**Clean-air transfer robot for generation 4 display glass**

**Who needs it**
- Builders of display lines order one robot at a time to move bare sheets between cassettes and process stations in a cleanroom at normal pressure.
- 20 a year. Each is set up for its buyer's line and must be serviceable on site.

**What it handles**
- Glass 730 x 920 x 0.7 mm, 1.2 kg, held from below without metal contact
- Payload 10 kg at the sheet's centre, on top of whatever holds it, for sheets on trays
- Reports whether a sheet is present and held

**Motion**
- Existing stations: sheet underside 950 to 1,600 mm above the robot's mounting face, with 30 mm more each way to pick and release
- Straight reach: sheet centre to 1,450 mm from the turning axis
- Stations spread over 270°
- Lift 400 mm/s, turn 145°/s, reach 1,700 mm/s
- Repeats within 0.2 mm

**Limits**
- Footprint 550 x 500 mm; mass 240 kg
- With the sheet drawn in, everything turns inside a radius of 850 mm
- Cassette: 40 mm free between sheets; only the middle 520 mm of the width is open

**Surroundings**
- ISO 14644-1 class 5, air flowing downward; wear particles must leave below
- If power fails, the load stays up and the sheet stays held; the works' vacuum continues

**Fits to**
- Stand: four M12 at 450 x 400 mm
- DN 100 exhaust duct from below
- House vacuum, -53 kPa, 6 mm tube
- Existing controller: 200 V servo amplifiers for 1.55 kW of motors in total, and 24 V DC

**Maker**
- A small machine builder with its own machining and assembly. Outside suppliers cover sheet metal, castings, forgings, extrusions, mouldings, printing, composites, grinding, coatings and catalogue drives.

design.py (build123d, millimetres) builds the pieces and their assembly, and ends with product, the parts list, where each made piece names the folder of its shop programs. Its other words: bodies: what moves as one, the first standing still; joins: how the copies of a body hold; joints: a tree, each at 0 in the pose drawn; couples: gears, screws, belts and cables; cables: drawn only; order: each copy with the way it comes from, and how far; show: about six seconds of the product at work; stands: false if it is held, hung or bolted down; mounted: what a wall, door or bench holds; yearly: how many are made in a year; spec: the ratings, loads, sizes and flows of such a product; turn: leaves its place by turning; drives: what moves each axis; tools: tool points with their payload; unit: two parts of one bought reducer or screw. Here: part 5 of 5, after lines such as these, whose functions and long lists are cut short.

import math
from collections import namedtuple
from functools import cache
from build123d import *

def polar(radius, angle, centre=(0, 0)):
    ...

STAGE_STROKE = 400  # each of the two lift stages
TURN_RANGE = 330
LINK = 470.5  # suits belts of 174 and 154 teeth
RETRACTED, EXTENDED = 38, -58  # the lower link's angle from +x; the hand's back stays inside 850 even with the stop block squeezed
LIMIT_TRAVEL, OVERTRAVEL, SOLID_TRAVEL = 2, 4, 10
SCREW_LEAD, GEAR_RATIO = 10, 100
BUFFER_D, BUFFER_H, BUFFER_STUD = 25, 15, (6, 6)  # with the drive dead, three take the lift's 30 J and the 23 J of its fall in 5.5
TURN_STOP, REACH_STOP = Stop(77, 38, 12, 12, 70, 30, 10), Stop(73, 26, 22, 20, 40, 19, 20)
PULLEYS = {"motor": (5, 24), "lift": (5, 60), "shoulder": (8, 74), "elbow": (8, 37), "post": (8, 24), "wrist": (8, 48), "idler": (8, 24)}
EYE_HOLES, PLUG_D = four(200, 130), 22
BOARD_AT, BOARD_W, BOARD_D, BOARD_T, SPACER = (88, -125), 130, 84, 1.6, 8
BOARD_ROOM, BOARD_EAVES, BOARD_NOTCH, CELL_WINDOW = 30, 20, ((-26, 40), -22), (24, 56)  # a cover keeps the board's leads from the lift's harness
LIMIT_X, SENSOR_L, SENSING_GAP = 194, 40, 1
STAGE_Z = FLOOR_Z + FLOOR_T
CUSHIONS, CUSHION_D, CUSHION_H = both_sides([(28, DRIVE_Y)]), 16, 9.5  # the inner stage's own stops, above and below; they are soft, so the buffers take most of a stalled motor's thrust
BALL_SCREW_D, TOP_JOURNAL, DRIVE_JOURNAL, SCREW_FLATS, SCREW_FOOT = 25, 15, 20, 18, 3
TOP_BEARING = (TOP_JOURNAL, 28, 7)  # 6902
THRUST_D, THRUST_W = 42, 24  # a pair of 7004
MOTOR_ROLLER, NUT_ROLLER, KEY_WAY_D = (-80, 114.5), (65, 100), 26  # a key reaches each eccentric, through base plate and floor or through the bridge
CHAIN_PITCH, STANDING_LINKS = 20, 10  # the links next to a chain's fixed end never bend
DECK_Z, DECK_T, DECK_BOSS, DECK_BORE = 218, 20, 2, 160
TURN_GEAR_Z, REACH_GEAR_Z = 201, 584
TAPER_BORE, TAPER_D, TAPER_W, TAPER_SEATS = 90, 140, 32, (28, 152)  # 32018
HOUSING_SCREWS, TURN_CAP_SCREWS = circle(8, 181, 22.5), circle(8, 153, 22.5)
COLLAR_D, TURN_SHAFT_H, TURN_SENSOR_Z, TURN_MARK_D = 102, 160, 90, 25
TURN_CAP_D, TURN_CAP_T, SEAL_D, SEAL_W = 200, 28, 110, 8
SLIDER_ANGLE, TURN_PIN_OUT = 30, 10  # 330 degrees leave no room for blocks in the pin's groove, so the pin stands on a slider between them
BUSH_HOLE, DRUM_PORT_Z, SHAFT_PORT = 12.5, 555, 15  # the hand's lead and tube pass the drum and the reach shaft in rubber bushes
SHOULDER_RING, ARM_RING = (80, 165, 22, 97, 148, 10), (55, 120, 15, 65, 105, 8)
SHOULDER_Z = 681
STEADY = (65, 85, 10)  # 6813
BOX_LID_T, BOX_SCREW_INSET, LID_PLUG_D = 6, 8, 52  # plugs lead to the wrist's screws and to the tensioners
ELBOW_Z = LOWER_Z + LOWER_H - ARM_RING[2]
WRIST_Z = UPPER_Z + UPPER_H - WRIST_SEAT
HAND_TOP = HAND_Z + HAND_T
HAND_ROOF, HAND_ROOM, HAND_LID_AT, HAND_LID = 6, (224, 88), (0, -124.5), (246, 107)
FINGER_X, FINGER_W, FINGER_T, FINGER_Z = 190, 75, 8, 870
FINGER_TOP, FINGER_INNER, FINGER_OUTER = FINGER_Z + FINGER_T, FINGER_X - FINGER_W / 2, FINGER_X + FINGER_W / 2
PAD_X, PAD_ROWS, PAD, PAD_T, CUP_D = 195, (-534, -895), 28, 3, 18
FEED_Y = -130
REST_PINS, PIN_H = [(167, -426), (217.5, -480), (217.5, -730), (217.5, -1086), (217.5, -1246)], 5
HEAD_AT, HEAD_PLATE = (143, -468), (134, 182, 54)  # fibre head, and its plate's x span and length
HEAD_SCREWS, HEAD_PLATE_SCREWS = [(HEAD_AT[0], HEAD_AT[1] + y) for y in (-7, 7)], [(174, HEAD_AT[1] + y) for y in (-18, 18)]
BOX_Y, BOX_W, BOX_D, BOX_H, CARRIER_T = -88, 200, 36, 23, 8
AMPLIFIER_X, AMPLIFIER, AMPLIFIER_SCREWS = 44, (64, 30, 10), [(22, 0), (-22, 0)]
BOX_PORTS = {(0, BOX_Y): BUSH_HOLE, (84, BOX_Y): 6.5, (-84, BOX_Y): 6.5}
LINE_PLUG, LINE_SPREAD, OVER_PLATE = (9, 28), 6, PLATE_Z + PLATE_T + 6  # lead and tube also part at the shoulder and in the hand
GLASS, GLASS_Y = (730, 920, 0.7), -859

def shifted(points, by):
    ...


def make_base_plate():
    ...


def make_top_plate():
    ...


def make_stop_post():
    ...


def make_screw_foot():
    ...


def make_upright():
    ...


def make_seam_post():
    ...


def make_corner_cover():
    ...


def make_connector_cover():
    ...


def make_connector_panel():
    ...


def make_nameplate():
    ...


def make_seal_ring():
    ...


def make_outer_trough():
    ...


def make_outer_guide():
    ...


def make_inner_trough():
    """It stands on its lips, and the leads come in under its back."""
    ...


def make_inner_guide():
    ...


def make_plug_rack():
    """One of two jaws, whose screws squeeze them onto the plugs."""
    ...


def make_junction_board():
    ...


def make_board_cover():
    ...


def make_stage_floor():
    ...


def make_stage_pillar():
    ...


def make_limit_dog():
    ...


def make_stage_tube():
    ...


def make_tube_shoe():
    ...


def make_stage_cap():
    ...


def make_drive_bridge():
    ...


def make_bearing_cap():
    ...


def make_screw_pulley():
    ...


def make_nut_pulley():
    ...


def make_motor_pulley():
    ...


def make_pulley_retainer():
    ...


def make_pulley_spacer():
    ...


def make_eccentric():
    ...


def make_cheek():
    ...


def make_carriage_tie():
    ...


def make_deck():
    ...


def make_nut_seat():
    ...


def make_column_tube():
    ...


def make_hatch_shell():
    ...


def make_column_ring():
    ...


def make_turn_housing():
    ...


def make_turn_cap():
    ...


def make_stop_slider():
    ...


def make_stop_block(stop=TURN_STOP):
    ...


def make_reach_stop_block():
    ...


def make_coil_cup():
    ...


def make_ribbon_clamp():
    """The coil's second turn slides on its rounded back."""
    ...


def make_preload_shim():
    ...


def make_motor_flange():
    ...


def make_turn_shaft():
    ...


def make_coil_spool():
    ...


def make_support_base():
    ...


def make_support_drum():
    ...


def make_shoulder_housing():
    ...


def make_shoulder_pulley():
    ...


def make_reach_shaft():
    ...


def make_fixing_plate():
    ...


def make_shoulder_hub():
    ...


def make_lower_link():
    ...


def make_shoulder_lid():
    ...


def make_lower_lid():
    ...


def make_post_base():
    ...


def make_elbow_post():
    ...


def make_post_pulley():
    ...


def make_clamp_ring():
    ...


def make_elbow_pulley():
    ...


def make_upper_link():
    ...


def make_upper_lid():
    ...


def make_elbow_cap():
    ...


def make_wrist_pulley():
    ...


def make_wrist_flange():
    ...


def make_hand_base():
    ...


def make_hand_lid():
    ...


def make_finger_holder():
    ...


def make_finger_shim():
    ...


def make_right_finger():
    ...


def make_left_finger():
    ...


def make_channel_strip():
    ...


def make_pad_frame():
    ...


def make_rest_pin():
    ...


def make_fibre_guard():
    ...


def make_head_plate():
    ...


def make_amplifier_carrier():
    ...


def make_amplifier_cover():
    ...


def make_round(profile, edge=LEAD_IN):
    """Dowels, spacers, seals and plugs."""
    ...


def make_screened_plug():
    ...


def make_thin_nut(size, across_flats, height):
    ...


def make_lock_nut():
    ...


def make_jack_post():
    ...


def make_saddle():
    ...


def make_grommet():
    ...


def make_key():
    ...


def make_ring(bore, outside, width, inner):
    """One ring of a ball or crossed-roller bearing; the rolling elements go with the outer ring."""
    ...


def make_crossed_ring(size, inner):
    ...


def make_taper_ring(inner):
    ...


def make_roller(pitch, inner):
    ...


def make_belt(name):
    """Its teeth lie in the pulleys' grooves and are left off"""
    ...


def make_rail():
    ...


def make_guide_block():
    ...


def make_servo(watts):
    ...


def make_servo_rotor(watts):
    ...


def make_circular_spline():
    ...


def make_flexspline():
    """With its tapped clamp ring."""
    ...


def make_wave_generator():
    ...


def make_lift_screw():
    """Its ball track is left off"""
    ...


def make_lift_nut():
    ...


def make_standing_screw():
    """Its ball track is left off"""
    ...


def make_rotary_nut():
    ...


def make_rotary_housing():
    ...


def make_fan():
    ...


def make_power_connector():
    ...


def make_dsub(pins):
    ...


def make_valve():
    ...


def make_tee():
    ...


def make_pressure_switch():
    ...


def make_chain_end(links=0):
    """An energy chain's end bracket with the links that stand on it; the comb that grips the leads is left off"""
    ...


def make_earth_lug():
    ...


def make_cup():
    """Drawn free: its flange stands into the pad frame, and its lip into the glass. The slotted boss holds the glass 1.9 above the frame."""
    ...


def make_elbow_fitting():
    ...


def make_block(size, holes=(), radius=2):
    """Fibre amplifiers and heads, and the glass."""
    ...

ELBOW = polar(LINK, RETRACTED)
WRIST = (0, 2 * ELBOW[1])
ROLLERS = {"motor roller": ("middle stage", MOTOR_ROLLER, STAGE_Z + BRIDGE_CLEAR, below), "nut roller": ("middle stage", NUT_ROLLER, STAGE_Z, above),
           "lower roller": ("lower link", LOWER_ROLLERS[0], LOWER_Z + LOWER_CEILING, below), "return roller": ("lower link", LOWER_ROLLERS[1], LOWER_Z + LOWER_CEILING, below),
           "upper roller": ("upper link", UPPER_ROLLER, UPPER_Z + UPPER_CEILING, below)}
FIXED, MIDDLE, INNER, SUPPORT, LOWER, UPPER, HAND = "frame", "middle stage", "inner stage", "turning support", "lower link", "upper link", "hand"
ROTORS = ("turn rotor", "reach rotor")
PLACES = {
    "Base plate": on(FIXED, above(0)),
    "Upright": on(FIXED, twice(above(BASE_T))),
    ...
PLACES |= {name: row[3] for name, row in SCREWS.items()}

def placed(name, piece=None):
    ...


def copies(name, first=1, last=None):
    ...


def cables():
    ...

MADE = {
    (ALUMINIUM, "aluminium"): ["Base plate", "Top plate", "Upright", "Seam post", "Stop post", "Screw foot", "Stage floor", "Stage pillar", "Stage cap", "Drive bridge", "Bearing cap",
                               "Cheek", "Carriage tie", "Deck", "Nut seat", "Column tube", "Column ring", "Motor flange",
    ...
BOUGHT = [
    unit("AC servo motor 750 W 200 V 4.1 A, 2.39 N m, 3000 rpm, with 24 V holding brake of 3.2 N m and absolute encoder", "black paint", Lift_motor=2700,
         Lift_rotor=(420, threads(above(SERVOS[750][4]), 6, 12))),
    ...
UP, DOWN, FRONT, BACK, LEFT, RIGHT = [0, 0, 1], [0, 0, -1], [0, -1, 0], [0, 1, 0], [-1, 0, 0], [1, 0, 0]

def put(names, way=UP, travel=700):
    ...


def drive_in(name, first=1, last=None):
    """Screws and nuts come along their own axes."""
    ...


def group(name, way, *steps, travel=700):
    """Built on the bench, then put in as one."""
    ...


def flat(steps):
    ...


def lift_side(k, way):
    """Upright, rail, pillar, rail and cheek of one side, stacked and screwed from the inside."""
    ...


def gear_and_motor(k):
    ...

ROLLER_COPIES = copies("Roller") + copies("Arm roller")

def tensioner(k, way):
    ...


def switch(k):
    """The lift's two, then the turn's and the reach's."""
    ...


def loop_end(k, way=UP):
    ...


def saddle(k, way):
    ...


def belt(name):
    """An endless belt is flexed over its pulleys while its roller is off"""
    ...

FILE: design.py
def order():
    turn_drive = group(
        "turn drive", UP, put("Turn housing-1"), put("Taper cup-1"), group("turn shaft", UP, put("Turn shaft-1"), put("Taper cone-1", DOWN), put("Taper cone-2")), put("Taper cup-2"),
        put("Preload shim-1"), put("Turn cap-1"), drive_in("Turn cap screw"), put("Shaft seal-1"),
        put("Flexspline-1", DOWN), drive_in("Flexspline screw", 1, 8), gear_and_motor(1), switch(3))
    reach_drive = group("reach drive", UP, put("Shoulder housing-1"), put(["Steady outer ring-1", "Steady inner ring-1"], DOWN), put("Flexspline-2", DOWN), gear_and_motor(2), switch(4))
    bridge = group(
        "lift drive", DOWN, put("Drive bridge-1"), put(["Thrust outer ring-1", "Thrust inner ring-1"]), put("Bearing cap-1"), drive_in("Bearing cap screw"),
        put(["Rotary housing-1", "Rotary nut-1", "Standing screw-1"]), drive_in("Rotary screw"), put("Nut pulley-1", DOWN), drive_in("Nut pulley screw"),
        group("lift motor", UP, put(["Lift motor-1", "Lift rotor-1"]), put("Motor pulley-1", DOWN), drive_in("Set screw"), put("Pulley retainer-1", DOWN), drive_in("Retainer screw")),
        drive_in("Lift motor screw"))
    # Across the lift each piece is set from the one inside it: deck, cheeks, pillars, uprights. The left pillar and the left upright settle before their screws are tightened.
    tower = group(
        "tower", UP, put("Deck-1"), lift_side(0, DOWN), lift_side(1, DOWN), drive_in("Cheek screw"),
        put("Carriage tie-1", FRONT), put("Carriage tie-2", BACK), drive_in("Tie screw"),
        put("Plug rack-1", FRONT), put(["Screened plug-1", "Encoder plug-1", "Line plug-3", "Limit plug-1", "Tube union-2"], FRONT), put("Plug rack-2", FRONT), drive_in("Rack screw"),
        turn_drive, [{"put": [screw], "path": [[0, 0, 40], [0, math.copysign(400, y), 0]]} for screw, (_, y) in zip(copies("Housing screw"), HOUSING_SCREWS)],
        group("coil cup", UP, put("Coil cup-1"), put("Ribbon clamp-1"), drive_in("Ribbon screw")), drive_in("Cup screw"),
        put(copies("Stop block")), group("stop slider", UP, put("Stop slider-1"), put("Turn stop pin-1")), put("Coil spool-1"),
        group("support", UP, put("Support base-1"), put("Coil grommet-1"), put("Support drum-1"), drive_in("Drum screw", 1, 8), put("Cable bush-2", RIGHT)),
        drive_in("Support screw"), put(["Line plug-4", "Limit plug-2", "Tube union-3"]), reach_drive, drive_in("Drum screw", 9),
        group("column", UP, put("Column tube-1"), put("Hatch shell-1", FRONT), put("Hatch shell-2", BACK), drive_in("Hatch screw")),
        drive_in("Tube screw"), put("Column ring-1"), drive_in("Column ring screw"),
        group("lift screw", DOWN, put("Nut seat-1"), put(["Lift screw-1", "Lift nut-1"], DOWN), drive_in("Lift nut screw")), put(["Top inner ring-1", "Top outer ring-1"]), bridge,
        put("Pulley spacer-1", DOWN), put("Pulley key-1", RIGHT, 20), put("Screw pulley-2", DOWN), put("Screw pulley-1", DOWN), put("Lock nut-1", DOWN),
        belt("Motor belt"), tensioner(1, DOWN), belt("Nut belt"),
        group("stage floor", DOWN, put("Stage floor-1"), put(copies("Stage dowel", 3, 4) + copies("Cushion", 3)), tensioner(2, UP), loop_end(2), loop_end(3)), drive_in("Pillar screw"), drive_in("Bridge screw"),
        drive_in("Seat screw"), put("Screw foot-1", DOWN), drive_in("Standing screw bolt"), put(copies("Tube shoe")), drive_in("Shoe screw"), switch(1), switch(2), loop_end(4, FRONT))
    hand = group(
        "hand", UP, put("Hand base-1"), group("tee", DOWN, put("Vacuum tee-1"), put("Pressure switch-1", FRONT)), put("Line plug-2", DOWN),
        group("wrist flange", DOWN, put("Wrist flange-1"), put("Arm dowel-6")), drive_in("Hand screw"),
        put("Amplifier carrier-1"), put(["Cable bush-1", *copies("Fibre bush")]), put(copies("Fibre amplifier")), drive_in("Amplifier screw"), put("Amplifier cover-1"), drive_in("Box screw"),
        put(copies("Finger shim")), put(copies("Finger holder")), drive_in("Holder screw"), put("Hand lid-1", DOWN), drive_in("Hand lid screw"))
    fingers = flat(
        group(f"{side} finger", UP, put(f"{side.title()} finger-1"), put(f"Channel strip-{k}", DOWN), drive_in("Elbow fitting", k, k), put(copies("Rest pin", 5 * k - 4, 5 * k)),
              drive_in("Rest pin screw", 5 * k - 4, 5 * k), put(copies("Vacuum cup", 2 * k - 1, 2 * k)), put(copies("Pad frame", 2 * k - 1, 2 * k)), drive_in("Pad screw", 4 * k - 3, 4 * k),
              put(f"Head plate-{k}", DOWN), drive_in("Head plate screw", 2 * k - 1, 2 * k), put(f"Fibre head-{k}"), drive_in("Head screw", 2 * k - 1, 2 * k))
        for k, side in ((1, "right"), (2, "left")))
    upper_arm = group(
        "upper arm", UP, put("Upper link-1"), put(["Arm outer ring-2", "Arm inner ring-2"]), drive_in("Wrist ring screw"), saddle(2, DOWN),
        group("wrist pulley", DOWN, put("Wrist pulley-1"), put("Arm dowel-7")), drive_in("Wrist screw"))
    arm = group(
        "arm", UP, put("Lower link-1"), put(["Arm outer ring-1", "Arm inner ring-1"]), drive_in("Elbow ring screw"), saddle(1, DOWN),
        put("Elbow pulley-1", DOWN), drive_in("Elbow pulley screw"), upper_arm, drive_in("Elbow screw"),
        group("shoulder hub", DOWN, put("Shoulder hub-1"), put(["Shoulder outer ring-1", "Shoulder inner ring-1"]), drive_in("Shoulder ring screw")), drive_in("Hub screw"),
        put("Shoulder pulley-1"), put(copies("Reach stop block")), belt("Lower belt"), tensioner(3, DOWN), tensioner(4, DOWN),
        group("elbow post", DOWN, put("Post base-1"), put(copies("Arm dowel", 4, 5)), put("Elbow post-1"), drive_in("Post foot screw")), drive_in("Post base screw"),
        put("Post pulley-1"), put("Clamp ring-1"), drive_in("Post pulley screw"), belt("Upper belt"), tensioner(5, DOWN),
        {"put": ["Upper lid-1"], "path": [[0, 0, -BOX_LID_T - 0.5], [*polar(2 * LINK, 180 - RETRACTED), 0]]}, drive_in("Upper lid screw"),
        put("Lower lid-1", DOWN), drive_in("Lower lid screw"), put("Elbow cap-1"), drive_in("Elbow cap screw"))
    panel = group("connector panel", UP, put("Connector panel-1"), put(["Power connector-1", "Encoder connector-1", "Signal connector-1", *copies("Bulkhead fitting")], FRONT),
                  drive_in("Connector screw"), drive_in("Jack post"), drive_in("Bulkhead nut"))
    return flat([
        put("Base plate-1"), put(copies("Buffer", 1, 3)),
        put(["Fan-1", "Earth lug-1"]), drive_in("Fan screw"), put("Toothed washer-1"), drive_in("Earth screw"),
        put(copies("Board spacer")), put("Junction board-1"), put(copies("Cover spacer")), put("Board cover-1"),
        drive_in("Board screw"), put("Vacuum valve-1"), drive_in("Valve screw"), panel, drive_in("Panel screw"), loop_end(1),
        tower, drive_in("Web screw", 1, 6), drive_in("Flange screw", 1, 4), drive_in("Foot screw"), put(copies("Seam post")), drive_in("Post screw"),
        put(copies("Frame dowel", 3)), group("top plate", UP, put("Top plate-1"), drive_in("Stop post stud"), put(copies("Stop post"), DOWN), put(copies("Buffer", 4), DOWN)),
        drive_in("Web screw", 7), drive_in("Flange screw", 5), put("Seal ring-1"), drive_in("Ring screw"), put(copies("Eye plug")),
        put("Stage tube-1"), group("stage cap", UP, put("Stage cap-1"), put(copies("Cushion", 1, 2), DOWN)), drive_in("Stage cap screw"), drive_in("Stage tube screw"),
        arm, drive_in("Shoulder pulley screw"), group("reach shaft", UP, put("Reach shaft-1"), put("Shaft bush-1", [*polar(1, RETRACTED), 0])), drive_in("Flexspline screw", 9), put(copies("Arm dowel", 1, 3)),
        group("fixing plate", UP, put("Fixing plate-1"), put("Reach stop pin-1", DOWN)), drive_in("Fixing plate screw"), put(["Line plug-1", "Tube union-1"]),
        put("Shoulder lid-1"), drive_in("Shoulder lid screw"), hand, drive_in("Tool screw"), put(copies("Lid plug") + copies("Idler plug"), DOWN, 20),
        fingers, drive_in("Finger screw"), put(copies("Fibre guard")), drive_in("Guard screw"),
        put("Connector cover-1", FRONT), put("Corner cover-1", BACK), put("Corner cover-2", BACK), put("Corner cover-3", FRONT), drive_in("Cover screw"), drive_in("Window screw"),
        put("Nameplate-1", FRONT), drive_in("Nameplate screw"), put("Glass-1")])


def joint(name, kind, carrier, moves, at, axis=UP, span=None):
    return {"name": name, "type": kind, "on": carrier, "moves": moves, "at": list(at), "axis": axis, **({"range": span} if span else {})}


def spindle(name, carrier, piece):
    """A rotor, screw, nut or roller that turns all round."""
    return joint(name, "hinge", carrier, name, PLACES[piece.rpartition("-")[0]][int(piece.rpartition("-")[2]) - 1][1].position)


SWING = RETRACTED - EXTENDED

if __name__ == "__main__":
    assembly = Compound(children=[
        *placed("Base plate", make_base_plate()),  # Base plate
        *placed("Upright", make_upright()),  # Upright
        *placed("Top plate", make_top_plate()),  # Top plate
        *placed("Seal ring", make_seal_ring()),  # Seal ring
        *placed("Eye plug", make_round((-10, [(16, 0), (PLUG_D, 2)], []))),  # Eye plug
        *placed("Seam post", make_seam_post()),  # Seam post
        *placed("Connector cover", make_connector_cover()),  # Connector cover
        *placed("Corner cover", make_corner_cover()),  # Corner cover
        *placed("Connector panel", make_connector_panel()),  # Connector panel
        *placed("Nameplate", make_nameplate()),  # Nameplate
        *placed("Power connector", make_power_connector()),  # Power connector
        *placed("Encoder connector", make_dsub(37)),  # Encoder connector
        *placed("Signal connector", make_dsub(25)),  # Signal connector
        *placed("Bulkhead fitting", make_round((-16, [(10, 0), (14, 9)], [(6, 9)]))),  # Bulkhead fitting
        *placed("Bulkhead nut", make_thin_nut(10, 16, 5)),  # Bulkhead nut
        *placed("Jack post", make_jack_post()),  # Jack post
        *placed("Junction board", make_junction_board()),  # Junction board
        *placed("Board spacer", make_round((0, [(6, SPACER)], [(3.2, SPACER)]), 0)),  # Board spacer
        *placed("Cover spacer", make_round((0, [(6, BOARD_ROOM)], [(3.2, BOARD_ROOM)]), 0)),  # Cover spacer
        *placed("Board cover", make_board_cover()),  # Board cover
        *placed("Vacuum valve", make_valve()),  # Vacuum valve
        *placed("Earth lug", make_earth_lug()),  # Earth lug
        *placed("Toothed washer", make_round((0, [(8, 0.5)], [(4.3, 0.5)]), 0)),  # Toothed washer
        *placed("Fan", make_fan()),  # Fan
        *placed("Rail", make_rail()),  # Rail
        *placed("Guide block", make_guide_block()),  # Guide block
        *placed("Buffer", make_round((-BUFFER_STUD[1], [(BUFFER_STUD[0], 0), (BUFFER_D, BUFFER_H)], []))),  # Buffer
        *placed("Cushion", make_round((-7, [(5, 0), (CUSHION_D, CUSHION_H)], []))),  # Cushion
        *placed("Stop post", make_stop_post()),  # Stop post
        *placed("Screw foot", make_screw_foot()),  # Screw foot
        *placed("Turn stop pin", make_round((0, [(TURN_STOP.pin, TURN_STOP.depth + TURN_PIN_OUT)], []))),  # Turn stop pin
        *placed("Reach stop pin", make_round((0, [(REACH_STOP.pin, 40)], []))),  # Reach stop pin
        *placed("Stop slider", make_stop_slider()),  # Stop slider
        *placed("Stop block", make_stop_block()),  # Stop block
        *placed("Reach stop block", make_reach_stop_block()),  # Reach stop block
        *placed("Cable saddle", make_saddle()),  # Cable saddle
        *placed("Proximity switch", make_round((0, [(8, SENSOR_L)], []))),  # Proximity switch
        *placed("Shaft switch", make_round((0, [(8, SENSOR_L)], []))),  # Shaft switch
        *placed("Switch nut", make_thin_nut(8, 13, 4)),  # Switch nut
        *placed("Outer trough", make_outer_trough()),  # Outer trough
        *placed("Outer guide", make_outer_guide()),  # Outer guide
        *placed("Inner trough", make_inner_trough()),  # Inner trough
        *placed("Inner guide", make_inner_guide()),  # Inner guide
        *placed("Energy chain", make_chain_end(STANDING_LINKS)),  # Energy chain
        *placed("Cable clamp", make_chain_end()),  # Cable clamp
        *placed("Frame dowel", make_round((0, [(8, 20)], []))),  # Frame dowel
        *placed("Stage dowel", make_round((0, [(8, 20)], []))),  # Stage dowel
        *placed("Standing screw", make_standing_screw()),  # Standing screw
        *placed("Stage floor", make_stage_floor()),  # Stage floor
        *placed("Stage pillar", make_stage_pillar()),  # Stage pillar
        *placed("Limit dog", make_limit_dog()),  # Limit dog
        *placed("Tube shoe", make_tube_shoe()),  # Tube shoe
        *placed("Stage tube", make_stage_tube()),  # Stage tube
        *placed("Stage cap", make_stage_cap()),  # Stage cap
        *placed("Drive bridge", make_drive_bridge()),  # Drive bridge
        *placed("Lift motor", make_servo(750)),  # Lift motor
        *placed("Lift rotor", make_servo_rotor(750)),  # Lift rotor
        *placed("Motor pulley", make_motor_pulley()),  # Motor pulley
        *placed("Pulley retainer", make_pulley_retainer()),  # Pulley retainer
        *placed("Lift screw", make_lift_screw()),  # Lift screw
        *placed("Screw pulley", make_screw_pulley()),  # Screw pulley
        *placed("Pulley key", make_key()),  # Pulley key
        *placed("Pulley spacer", make_pulley_spacer()),  # Pulley spacer
        *placed("Lock nut", make_lock_nut()),  # Lock nut
        *placed("Thrust inner ring", make_ring(DRIVE_JOURNAL, THRUST_D, THRUST_W, inner=True)),  # Thrust inner ring
        *placed("Thrust outer ring", make_ring(DRIVE_JOURNAL, THRUST_D, THRUST_W, inner=False)),  # Thrust outer ring
        *placed("Bearing cap", make_bearing_cap()),  # Bearing cap
        *placed("Top inner ring", make_ring(*TOP_BEARING, inner=True)),  # Top inner ring
        *placed("Top outer ring", make_ring(*TOP_BEARING, inner=False)),  # Top outer ring
        *placed("Rotary housing", make_rotary_housing()),  # Rotary housing
        *placed("Rotary nut", make_rotary_nut()),  # Rotary nut
        *placed("Nut pulley", make_nut_pulley()),  # Nut pulley
        *placed("Motor belt", make_belt("Motor belt")),  # Motor belt
        *placed("Nut belt", make_belt("Nut belt")),  # Nut belt
        *placed("Eccentric", make_eccentric()),  # Eccentric
        *placed("Roller inner ring", make_roller(5, inner=True)),  # Roller inner ring
        *placed("Roller", make_roller(5, inner=False)),  # Roller
        *placed("Arm roller inner ring", make_roller(8, inner=True)),  # Arm roller inner ring
        *placed("Arm roller", make_roller(8, inner=False)),  # Arm roller
        *placed("Cheek", make_cheek()),  # Cheek
        *placed("Carriage tie", make_carriage_tie()),  # Carriage tie
        *placed("Plug rack", make_plug_rack()),  # Plug rack
        *placed("Screened plug", make_screened_plug()),  # Screened plug
        *placed("Encoder plug", make_screened_plug()),  # Encoder plug
        *placed("Deck", make_deck()),  # Deck
        *placed("Nut seat", make_nut_seat()),  # Nut seat
        *placed("Lift nut", make_lift_nut()),  # Lift nut
        *placed("Column tube", make_column_tube()),  # Column tube
        *placed("Hatch shell", make_hatch_shell()),  # Hatch shell
        *placed("Column ring", make_column_ring()),  # Column ring
        *placed("Turn housing", make_turn_housing()),  # Turn housing
        *placed("Turn cap", make_turn_cap()),  # Turn cap
        *placed("Preload shim", make_preload_shim()),  # Preload shim
        *placed("Shaft seal", make_round((0, [(SEAL_D + 0.3, SEAL_W)], [(96, 5), (TAPER_BORE - 1, SEAL_W)]))),  # Shaft seal
        *placed("Coil cup", make_coil_cup()),  # Coil cup
        *placed("Ribbon clamp", make_ribbon_clamp()),  # Ribbon clamp
        *placed("Taper cup", make_taper_ring(inner=False)),  # Taper cup
        *placed("Taper cone", make_taper_ring(inner=True)),  # Taper cone
        *placed("Motor flange", make_motor_flange()),  # Motor flange
        *placed("Servo motor", make_servo(400)),  # Servo motor
        *placed("Servo rotor", make_servo_rotor(400)),  # Servo rotor
        *placed("Circular spline", make_circular_spline()),  # Circular spline
        *placed("Wave generator", make_wave_generator()),  # Wave generator
        *placed("Flexspline", make_flexspline()),  # Flexspline
        *placed("Turn shaft", make_turn_shaft()),  # Turn shaft
        *placed("Coil spool", make_coil_spool()),  # Coil spool
        *placed("Support base", make_support_base()),  # Support base
        *placed("Coil grommet", make_grommet()),  # Coil grommet
        *placed("Support drum", make_support_drum()),  # Support drum
        *placed("Shoulder housing", make_shoulder_housing()),  # Shoulder housing
        *placed("Steady outer ring", make_ring(*STEADY, inner=False)),  # Steady outer ring
        *placed("Steady inner ring", make_ring(*STEADY, inner=True)),  # Steady inner ring
        *placed("Shoulder inner ring", make_crossed_ring(SHOULDER_RING, inner=True)),  # Shoulder inner ring
        *placed("Shoulder outer ring", make_crossed_ring(SHOULDER_RING, inner=False)),  # Shoulder outer ring
        *placed("Shoulder pulley", make_shoulder_pulley()),  # Shoulder pulley
        *placed("Reach shaft", make_reach_shaft()),  # Reach shaft
        *placed("Shaft bush", make_round((0, [(SHAFT_PORT + 0.3, 8)], [(11, 8)]))),  # Shaft bush
        *placed("Line plug", make_round((0, [LINE_PLUG], [(4, LINE_PLUG[1])]))),  # Line plug
        *placed("Limit plug", make_round((0, [LINE_PLUG], [(4, LINE_PLUG[1])]))),  # Limit plug
        *placed("Tube union", make_round((0, [LINE_PLUG], [(4, LINE_PLUG[1])]))),  # Tube union
        *placed("Fixing plate", make_fixing_plate()),  # Fixing plate
        *placed("Shoulder hub", make_shoulder_hub()),  # Shoulder hub
        *placed("Lower link", make_lower_link()),  # Lower link
        *placed("Shoulder lid", make_shoulder_lid()),  # Shoulder lid
        *placed("Lower lid", make_lower_lid()),  # Lower lid
        *placed("Lid plug", make_round((0, [(LID_PLUG_D + 0.3, 3)], []))),  # Lid plug
        *placed("Idler plug", make_round((0, [(KEY_WAY_D + 0.3, 3)], []))),  # Idler plug
        *placed("Lower belt", make_belt("Lower belt")),  # Lower belt
        *placed("Post base", make_post_base()),  # Post base
        *placed("Elbow post", make_elbow_post()),  # Elbow post
        *placed("Post pulley", make_post_pulley()),  # Post pulley
        *placed("Clamp ring", make_clamp_ring()),  # Clamp ring
        *placed("Arm outer ring", make_crossed_ring(ARM_RING, inner=False)),  # Arm outer ring
        *placed("Arm inner ring", make_crossed_ring(ARM_RING, inner=True)),  # Arm inner ring
        *placed("Arm dowel", make_round((0, [(6, 12)], []))),  # Arm dowel
        *placed("Elbow pulley", make_elbow_pulley()),  # Elbow pulley
        *placed("Upper link", make_upper_link()),  # Upper link
        *placed("Upper lid", make_upper_lid()),  # Upper lid
        *placed("Elbow cap", make_elbow_cap()),  # Elbow cap
        *placed("Upper belt", make_belt("Upper belt")),  # Upper belt
        *placed("Wrist pulley", make_wrist_pulley()),  # Wrist pulley
        *placed("Wrist flange", make_wrist_flange()),  # Wrist flange
        *placed("Hand base", make_hand_base()),  # Hand base
        *placed("Hand lid", make_hand_lid()),  # Hand lid
        *placed("Finger shim", make_finger_shim()),  # Finger shim
        *placed("Finger holder", make_finger_holder()),  # Finger holder
        *placed("Right finger", make_right_finger()),  # Right finger
        *placed("Left finger", make_left_finger()),  # Left finger
        *placed("Channel strip", make_channel_strip()),  # Channel strip
        *placed("Vacuum cup", make_cup()),  # Vacuum cup
        *placed("Pad frame", make_pad_frame()),  # Pad frame
        *placed("Rest pin", make_rest_pin()),  # Rest pin
        *placed("Elbow fitting", make_elbow_fitting()),  # Elbow fitting
        *placed("Fibre guard", make_fibre_guard()),  # Fibre guard
        *placed("Head plate", make_head_plate()),  # Head plate
        *placed("Fibre head", make_block((12, 32, 7), shifted(HEAD_SCREWS, [-c for c in HEAD_AT]))),  # Fibre head
        *placed("Amplifier carrier", make_amplifier_carrier()),  # Amplifier carrier
        *placed("Cable bush", make_round((-CARRIER_T - HAND_ROOF, [(BUSH_HOLE + 0.3, 0), (16, 1.5)], [(10, 1.5)]))),  # Cable bush
        *placed("Fibre bush", make_round((-CARRIER_T - HAND_ROOF, [(BOX_PORTS[max(BOX_PORTS)] + 0.3, 0), (9, 1.5)], [(4, 1.5)]))),  # Fibre bush
        *placed("Fibre amplifier", make_block(AMPLIFIER, AMPLIFIER_SCREWS)),  # Fibre amplifier
        *placed("Amplifier cover", make_amplifier_cover()),  # Amplifier cover
        *placed("Vacuum tee", make_tee()),  # Vacuum tee
        *placed("Pressure switch", make_pressure_switch()),  # Pressure switch
        *placed("Glass", make_block(GLASS, radius=0)),  # Glass
        *placed("Web screw"),  # Web screw
        *placed("Flange screw"),  # Flange screw
        *placed("Standing screw bolt"),  # Standing screw bolt
        *placed("Foot screw"),  # Foot screw
        *placed("Stop post stud"),  # Stop post stud
        *placed("Post screw"),  # Post screw
        *placed("Cover screw"),  # Cover screw
        *placed("Window screw"),  # Window screw
        *placed("Nameplate screw"),  # Nameplate screw
        *placed("Connector screw"),  # Connector screw
        *placed("Panel screw"),  # Panel screw
        *placed("Ring screw"),  # Ring screw
        *placed("Earth screw"),  # Earth screw
        *placed("Fan screw"),  # Fan screw
        *placed("Board screw"),  # Board screw
        *placed("Valve screw"),  # Valve screw
        *placed("Bracket screw"),  # Bracket screw
        *placed("Clamp screw"),  # Clamp screw
        *placed("Rack screw"),  # Rack screw
        *placed("Saddle screw"),  # Saddle screw
        *placed("Rail screw"),  # Rail screw
        *placed("Pillar block screw"),  # Pillar block screw
        *placed("Cheek block screw"),  # Cheek block screw
        *placed("Pillar screw"),  # Pillar screw
        *placed("Bridge screw"),  # Bridge screw
        *placed("Dog screw"),  # Dog screw
        *placed("Shoe screw"),  # Shoe screw
        *placed("Stage tube screw"),  # Stage tube screw
        *placed("Stage cap screw"),  # Stage cap screw
        *placed("Lift motor screw"),  # Lift motor screw
        *placed("Set screw"),  # Set screw
        *placed("Retainer screw"),  # Retainer screw
        *placed("Bearing cap screw"),  # Bearing cap screw
        *placed("Rotary screw"),  # Rotary screw
        *placed("Nut pulley screw"),  # Nut pulley screw
        *placed("Eccentric screw"),  # Eccentric screw
        *placed("Cheek screw"),  # Cheek screw
        *placed("Tie screw"),  # Tie screw
        *placed("Seat screw"),  # Seat screw
        *placed("Lift nut screw"),  # Lift nut screw
        *placed("Tube screw"),  # Tube screw
        *placed("Column ring screw"),  # Column ring screw
        *placed("Housing screw"),  # Housing screw
        *placed("Turn cap screw"),  # Turn cap screw
        *placed("Cup screw"),  # Cup screw
        *placed("Ribbon screw"),  # Ribbon screw
        *placed("Hatch screw"),  # Hatch screw
        *placed("Gear screw"),  # Gear screw
        *placed("Servo screw"),  # Servo screw
        *placed("Wave generator screw"),  # Wave generator screw
        *placed("Flexspline screw"),  # Flexspline screw
        *placed("Support screw"),  # Support screw
        *placed("Drum screw"),  # Drum screw
        *placed("Shoulder pulley screw"),  # Shoulder pulley screw
        *placed("Shoulder ring screw"),  # Shoulder ring screw
        *placed("Hub screw"),  # Hub screw
        *placed("Fixing plate screw"),  # Fixing plate screw
        *placed("Elbow ring screw"),  # Elbow ring screw
        *placed("Wrist ring screw"),  # Wrist ring screw
        *placed("Post base screw"),  # Post base screw
        *placed("Post foot screw"),  # Post foot screw
        *placed("Post pulley screw"),  # Post pulley screw
        *placed("Elbow pulley screw"),  # Elbow pulley screw
        *placed("Elbow screw"),  # Elbow screw
        *placed("Shoulder lid screw"),  # Shoulder lid screw
        *placed("Lower lid screw"),  # Lower lid screw
        *placed("Upper lid screw"),  # Upper lid screw
        *placed("Elbow cap screw"),  # Elbow cap screw
        *placed("Wrist screw"),  # Wrist screw
        *placed("Tool screw"),  # Tool screw
        *placed("Hand screw"),  # Hand screw
        *placed("Hand lid screw"),  # Hand lid screw
        *placed("Holder screw"),  # Holder screw
        *placed("Finger screw"),  # Finger screw
        *placed("Pad screw"),  # Pad screw
        *placed("Rest pin screw"),  # Rest pin screw
        *placed("Guard screw"),  # Guard screw
        *placed("Head plate screw"),  # Head plate screw
        *placed("Head screw"),  # Head screw
        *placed("Amplifier screw"),  # Amplifier screw
        *placed("Box screw"),  # Box screw
    ])

product = {
    "name": "Single-arm cleanroom robot for generation 4 glass",
    "yearly": 20,
    "pieces": {name: {"folder": name.lower().replace(" ", "_"), "material": material, "finish": finish} for (material, finish), names in MADE.items() for name in names}
    | {name: piece for some in BOUGHT for name, piece in some.items()},
    "bodies": {body: [f"{name}-{k}" for name, places in PLACES.items() for k, place in enumerate(places, 1) if place[0] == body]
               for body in (FIXED, MIDDLE, INNER, SUPPORT, LOWER, UPPER, HAND, "lift rotor", "lift screw", "rotary nut", *ROTORS, *ROLLERS)},
    # Dowels are m6 in H7 holes, a drive fit, and lie shut in between two blind holes, or a hole and a slot; they are drawn at their nominal size
    "joins": [*[[dowel, holder, "press"] for dowel, holder in zip(
        copies("Frame dowel") + copies("Stage dowel") + copies("Arm dowel"),
        ["Upright-1"] * 4 + ["Stage pillar-1"] * 2 + ["Stage floor-1"] * 2 + ["Cheek-1", "Cheek-2", "Reach shaft-1"] + ["Lower link-1"] * 2 + ["Post base-1"] * 2 + ["Wrist flange-1", "Wrist pulley-1"])],
              ["Turn stop pin-1", "Stop slider-1", "glue"], ["Reach stop pin-1", "Fixing plate-1", "glue"],  # with retaining compound
              *[[block, holder, "glue"] for block, holder in zip(copies("Stop block") + copies("Reach stop block"), ["Turn cap-1"] * 2 + ["Shoulder pulley-1"] * 2)],  # to the ends of their grooves
              ["Stop slider-1", "Turn cap-1", "rests"],
              ["Coil grommet-1", "Support base-1", "press"], ["Cable bush-2", "Support drum-1", "press"], ["Shaft bush-1", "Reach shaft-1", "press"],
              *[[plug, lid, "press"] for name, lid in (("Lid plug", "Upper lid-1"), ("Idler plug", "Lower lid-1")) for plug in copies(name)],
              *[[cone, "Turn shaft-1", "press"] for cone in copies("Taper cone")],
              ["Shaft seal-1", "Turn cap-1", "press"], *[[bush, "Amplifier carrier-1", "press"] for bush in ("Cable bush-1", *copies("Fibre bush"))],
              ["Steady outer ring-1", "Shoulder housing-1", "press"], ["Top inner ring-1", "Lift screw-1", "press"],
              ["Steady inner ring-1", "Reach shaft-1", "glue"],  # with a retaining compound that lets go under a puller
              ["Channel strip-1", "Right finger-1", "glue"], ["Channel strip-2", "Left finger-1", "glue"],
              ["Vacuum tee-1", "Hand base-1", "glue"], ["Pressure switch-1", "Vacuum tee-1", "press"],
              *[["Glass-1", rest, "rests"] for rest in copies("Vacuum cup")]],
    # The inner stage really rides on the middle one; "lift" is the sum of the two slides, measured from the frame
    # Their ranges run from buffer to buffer; the lift works from 0 to 800, and its limit switches open 4 past that
    "joints": [joint("lift", "slide", FIXED, INNER, (0, 0, DECK_Z), span=[-2 * OVERTRAVEL, 2 * (STAGE_STROKE + OVERTRAVEL)]),
               joint(MIDDLE, "slide", FIXED, MIDDLE, (0, 0, STAGE_Z), span=[-OVERTRAVEL, STAGE_STROKE + OVERTRAVEL]),
               joint("turn", "hinge", INNER, SUPPORT, (0, 0, TURN_GEAR_Z + TURN_SENSOR_Z), span=[-TURN_RANGE / 2, TURN_RANGE / 2]),
               joint("reach", "hinge", SUPPORT, LOWER, (0, 0, SHOULDER_Z), DOWN, [0, SWING]),
               joint("elbow", "hinge", LOWER, UPPER, (*ELBOW, ELBOW_Z), UP, [0, 2 * SWING]),
               joint("wrist", "hinge", UPPER, HAND, (*WRIST, WRIST_Z), DOWN, [0, SWING]),
               spindle("lift rotor", MIDDLE, "Lift rotor-1"), spindle("lift screw", MIDDLE, "Thrust inner ring-1"), spindle("rotary nut", MIDDLE, "Rotary nut-1"),
               spindle("turn rotor", INNER, "Servo rotor-1"), spindle("reach rotor", SUPPORT, "Servo rotor-2"),
               *[spindle(name, row[0], roller) for (name, row), roller in zip(ROLLERS.items(), ROLLER_COPIES)]],

    "couples": [
        # A turn of the lift screw raises the inner stage one lead on the middle stage, while the rotary nut climbs one lead in the frame.
        {"follows": "lift screw", "drive": "lift", "ratio": 360 / (2 * SCREW_LEAD), "between": ["Lift screw-1", "Lift nut-1"], "unit": True},
        {"follows": "lift rotor", "drive": "lift screw", "ratio": PULLEYS["lift"][1] / PULLEYS["motor"][1], "between": ["Motor pulley-1", "Screw pulley-2"], "belt": "Motor belt-1"},
        {"follows": "rotary nut", "drive": "lift screw", "ratio": 1, "between": ["Nut pulley-1", "Screw pulley-1"], "belt": "Nut belt-1"},
        {"follows": MIDDLE, "drive": "rotary nut", "ratio": SCREW_LEAD / 360, "between": ["Standing screw-1", "Rotary nut-1"], "unit": True},
        {"follows": "turn rotor", "drive": "turn", "ratio": -GEAR_RATIO, "between": ["Wave generator-1", "Flexspline-1"], "unit": True},
        {"follows": "reach rotor", "drive": "reach", "ratio": GEAR_RATIO, "between": ["Wave generator-2", "Flexspline-2"], "unit": True},
        # Each link swings round a pulley that stands still on the link before it, so the hand runs straight and keeps its heading.
        {"follows": "elbow", "drive": "reach", "ratio": PULLEYS["shoulder"][1] / PULLEYS["elbow"][1], "between": ["Elbow pulley-1", "Shoulder pulley-1"], "belt": "Lower belt-1"},
        {"follows": "wrist", "drive": "elbow", "ratio": PULLEYS["post"][1] / PULLEYS["wrist"][1], "between": ["Wrist pulley-1", "Post pulley-1"], "belt": "Upper belt-1"},
        # No belt is crossed: the lift's rollers run on the belts' backs, which turns them the other way
        *[{"follows": name, "drive": drive, "between": [roller, pulley], "belt": band, "crossed": drive == "lift screw"} for name, roller, (drive, pulley, band) in zip(ROLLERS, ROLLER_COPIES, (
            ("lift screw", "Screw pulley-2", "Motor belt-1"), ("lift screw", "Screw pulley-1", "Nut belt-1"), *[("elbow", "Elbow pulley-1", "Lower belt-1")] * 2,
            ("wrist", "Wrist pulley-1", "Upper belt-1")))]],
    # Lift: 2.39 N m (7.16 peak) x 2.5 on 20 mm a turn at 85%. Turn and reach: 1.27 N m (3.82 peak) x 100 at 68%; 104 degrees a second is 1700 mm/s of reach.
    "drives": [{"joint": "lift", "by": ["Lift motor-1", "Lift rotor-1"], "rated": 1590, "peak": 4780, "speed": 400, "brake": True},
               {"joint": "turn", "by": ["Servo motor-1", "Servo rotor-1"], "rated": 85, "peak": 260, "speed": 145},
               {"joint": "reach", "by": ["Servo motor-2", "Servo rotor-2"], "rated": 85, "peak": 260, "speed": 104}],
    # The tool point is the middle of the sheet's underside, over the open middle of the fork
    "tools": [{"on": "Glass-1", "at": [0, WRIST[1] + GLASS_Y, FINGER_TOP + PIN_H], "payload_kg": 10}],
    # Supply rails, all from the controller. It holds the mains breaker, the amplifiers with each motor's overload trip, and the two-channel stop circuit,
    # which the stop button and the guard's door open: the amplifiers brake every axis along its path in 0.3 s, or 0.6 s with a tray (IEC 60204-1 category 1), then motor power is cut,
    # the lift's brake drops, and dynamic-brake relays short all three motors' windings, as they do when the mains fail; the vacuum stays on. It turns at speed only when retracted.
    # A limit switch that opens, or a broken lead, goes straight to its amplifier's overtravel input: that stops the motor at peak torque and gives no more drive that way.
    # The lift then stands in 9 mm going down and 6 going up, 13 past its stroke at most, where there are 20 of room. No switch opens within an axis' working travel.
    #   200 V three-phase from three amplifiers, round connector (22 A a pin): lift motor 4.1 A (12 A peak), turn and reach motors 2.5 A (7.5 A peak), each by its screened orange cable with earth;
    #     the screens end on the connector's shell, and its earth pin also goes to a screw of its own on the base plate, whose anodising is masked there
    #   24 V 0.4 A from the brake output, round connector: lift brake, two cores of the lift motor's cable
    #   5 V 0.3 A from the amplifiers, 37-pin D-sub: three absolute encoders by the black cables, twisted pairs whose screens run unbroken from each encoder's plug to the socket's shell
    #     and on to the amplifier; they don't touch the board. The 3.6 V cell BT1 keeps their count, behind D11 and R11, by a lead from J2 that joins their third pairs in the socket's can
    #   24 V 0.6 A from the control supply, 25-pin D-sub to J1 and fuse F1: fan (J3), vacuum valve (J4; Q1 feeds it to release the glass), and, each to an input by the grey cables,
    #     the lift's limit switches (J5, J6; the dog opens them), the turn's and the reach's (J7, J8; the shaft holds them closed, and its marks open them),
    #     and the hand's two fibre amplifiers and pressure switch (J9, five cores)
    #   vacuum of -53 kPa or more: panel fitting, valve, black tube, tee with the pressure switch, finger channels, cups; the second fitting lets in clean air to release the glass
    "cables": cables(),
    "order": order(),
    "show": [{"move": move, "seconds": seconds} for move, seconds in (
        ({"reach": SWING}, 1.5), ({"lift": 40}, 0.3), ({"reach": 0}, 1.5), ({"lift": 2 * STAGE_STROKE, "turn": 120}, 2.5),
        ({"reach": SWING}, 1.5), ({"lift": 2 * STAGE_STROKE - 40}, 0.3), ({"reach": 0}, 1.5), ({"lift": 0, "turn": 0}, 2.5))],
    "stands": False,
    "mounted": ["Base plate-1"],
    # Each flow is one finger's passage; tubes carry it on through tee and valve to the panel
    "spec": {"grams": 210000, "volts": 200, "watts": 1550, "size": [None, None, HAND_TOP + BOX_H],
             "flows": [{"of": "air", "bar": -0.6, "in": [side * PAD_X, WRIST[1] + y, FINGER_TOP + 1], "out": [side * (FINGER_INNER - 1), WRIST[1] + FEED_Y, FINGER_Z + FINGER_T / 2], "bore": 2}
                       for side in (1, -1) for y in PAD_ROWS]},
}
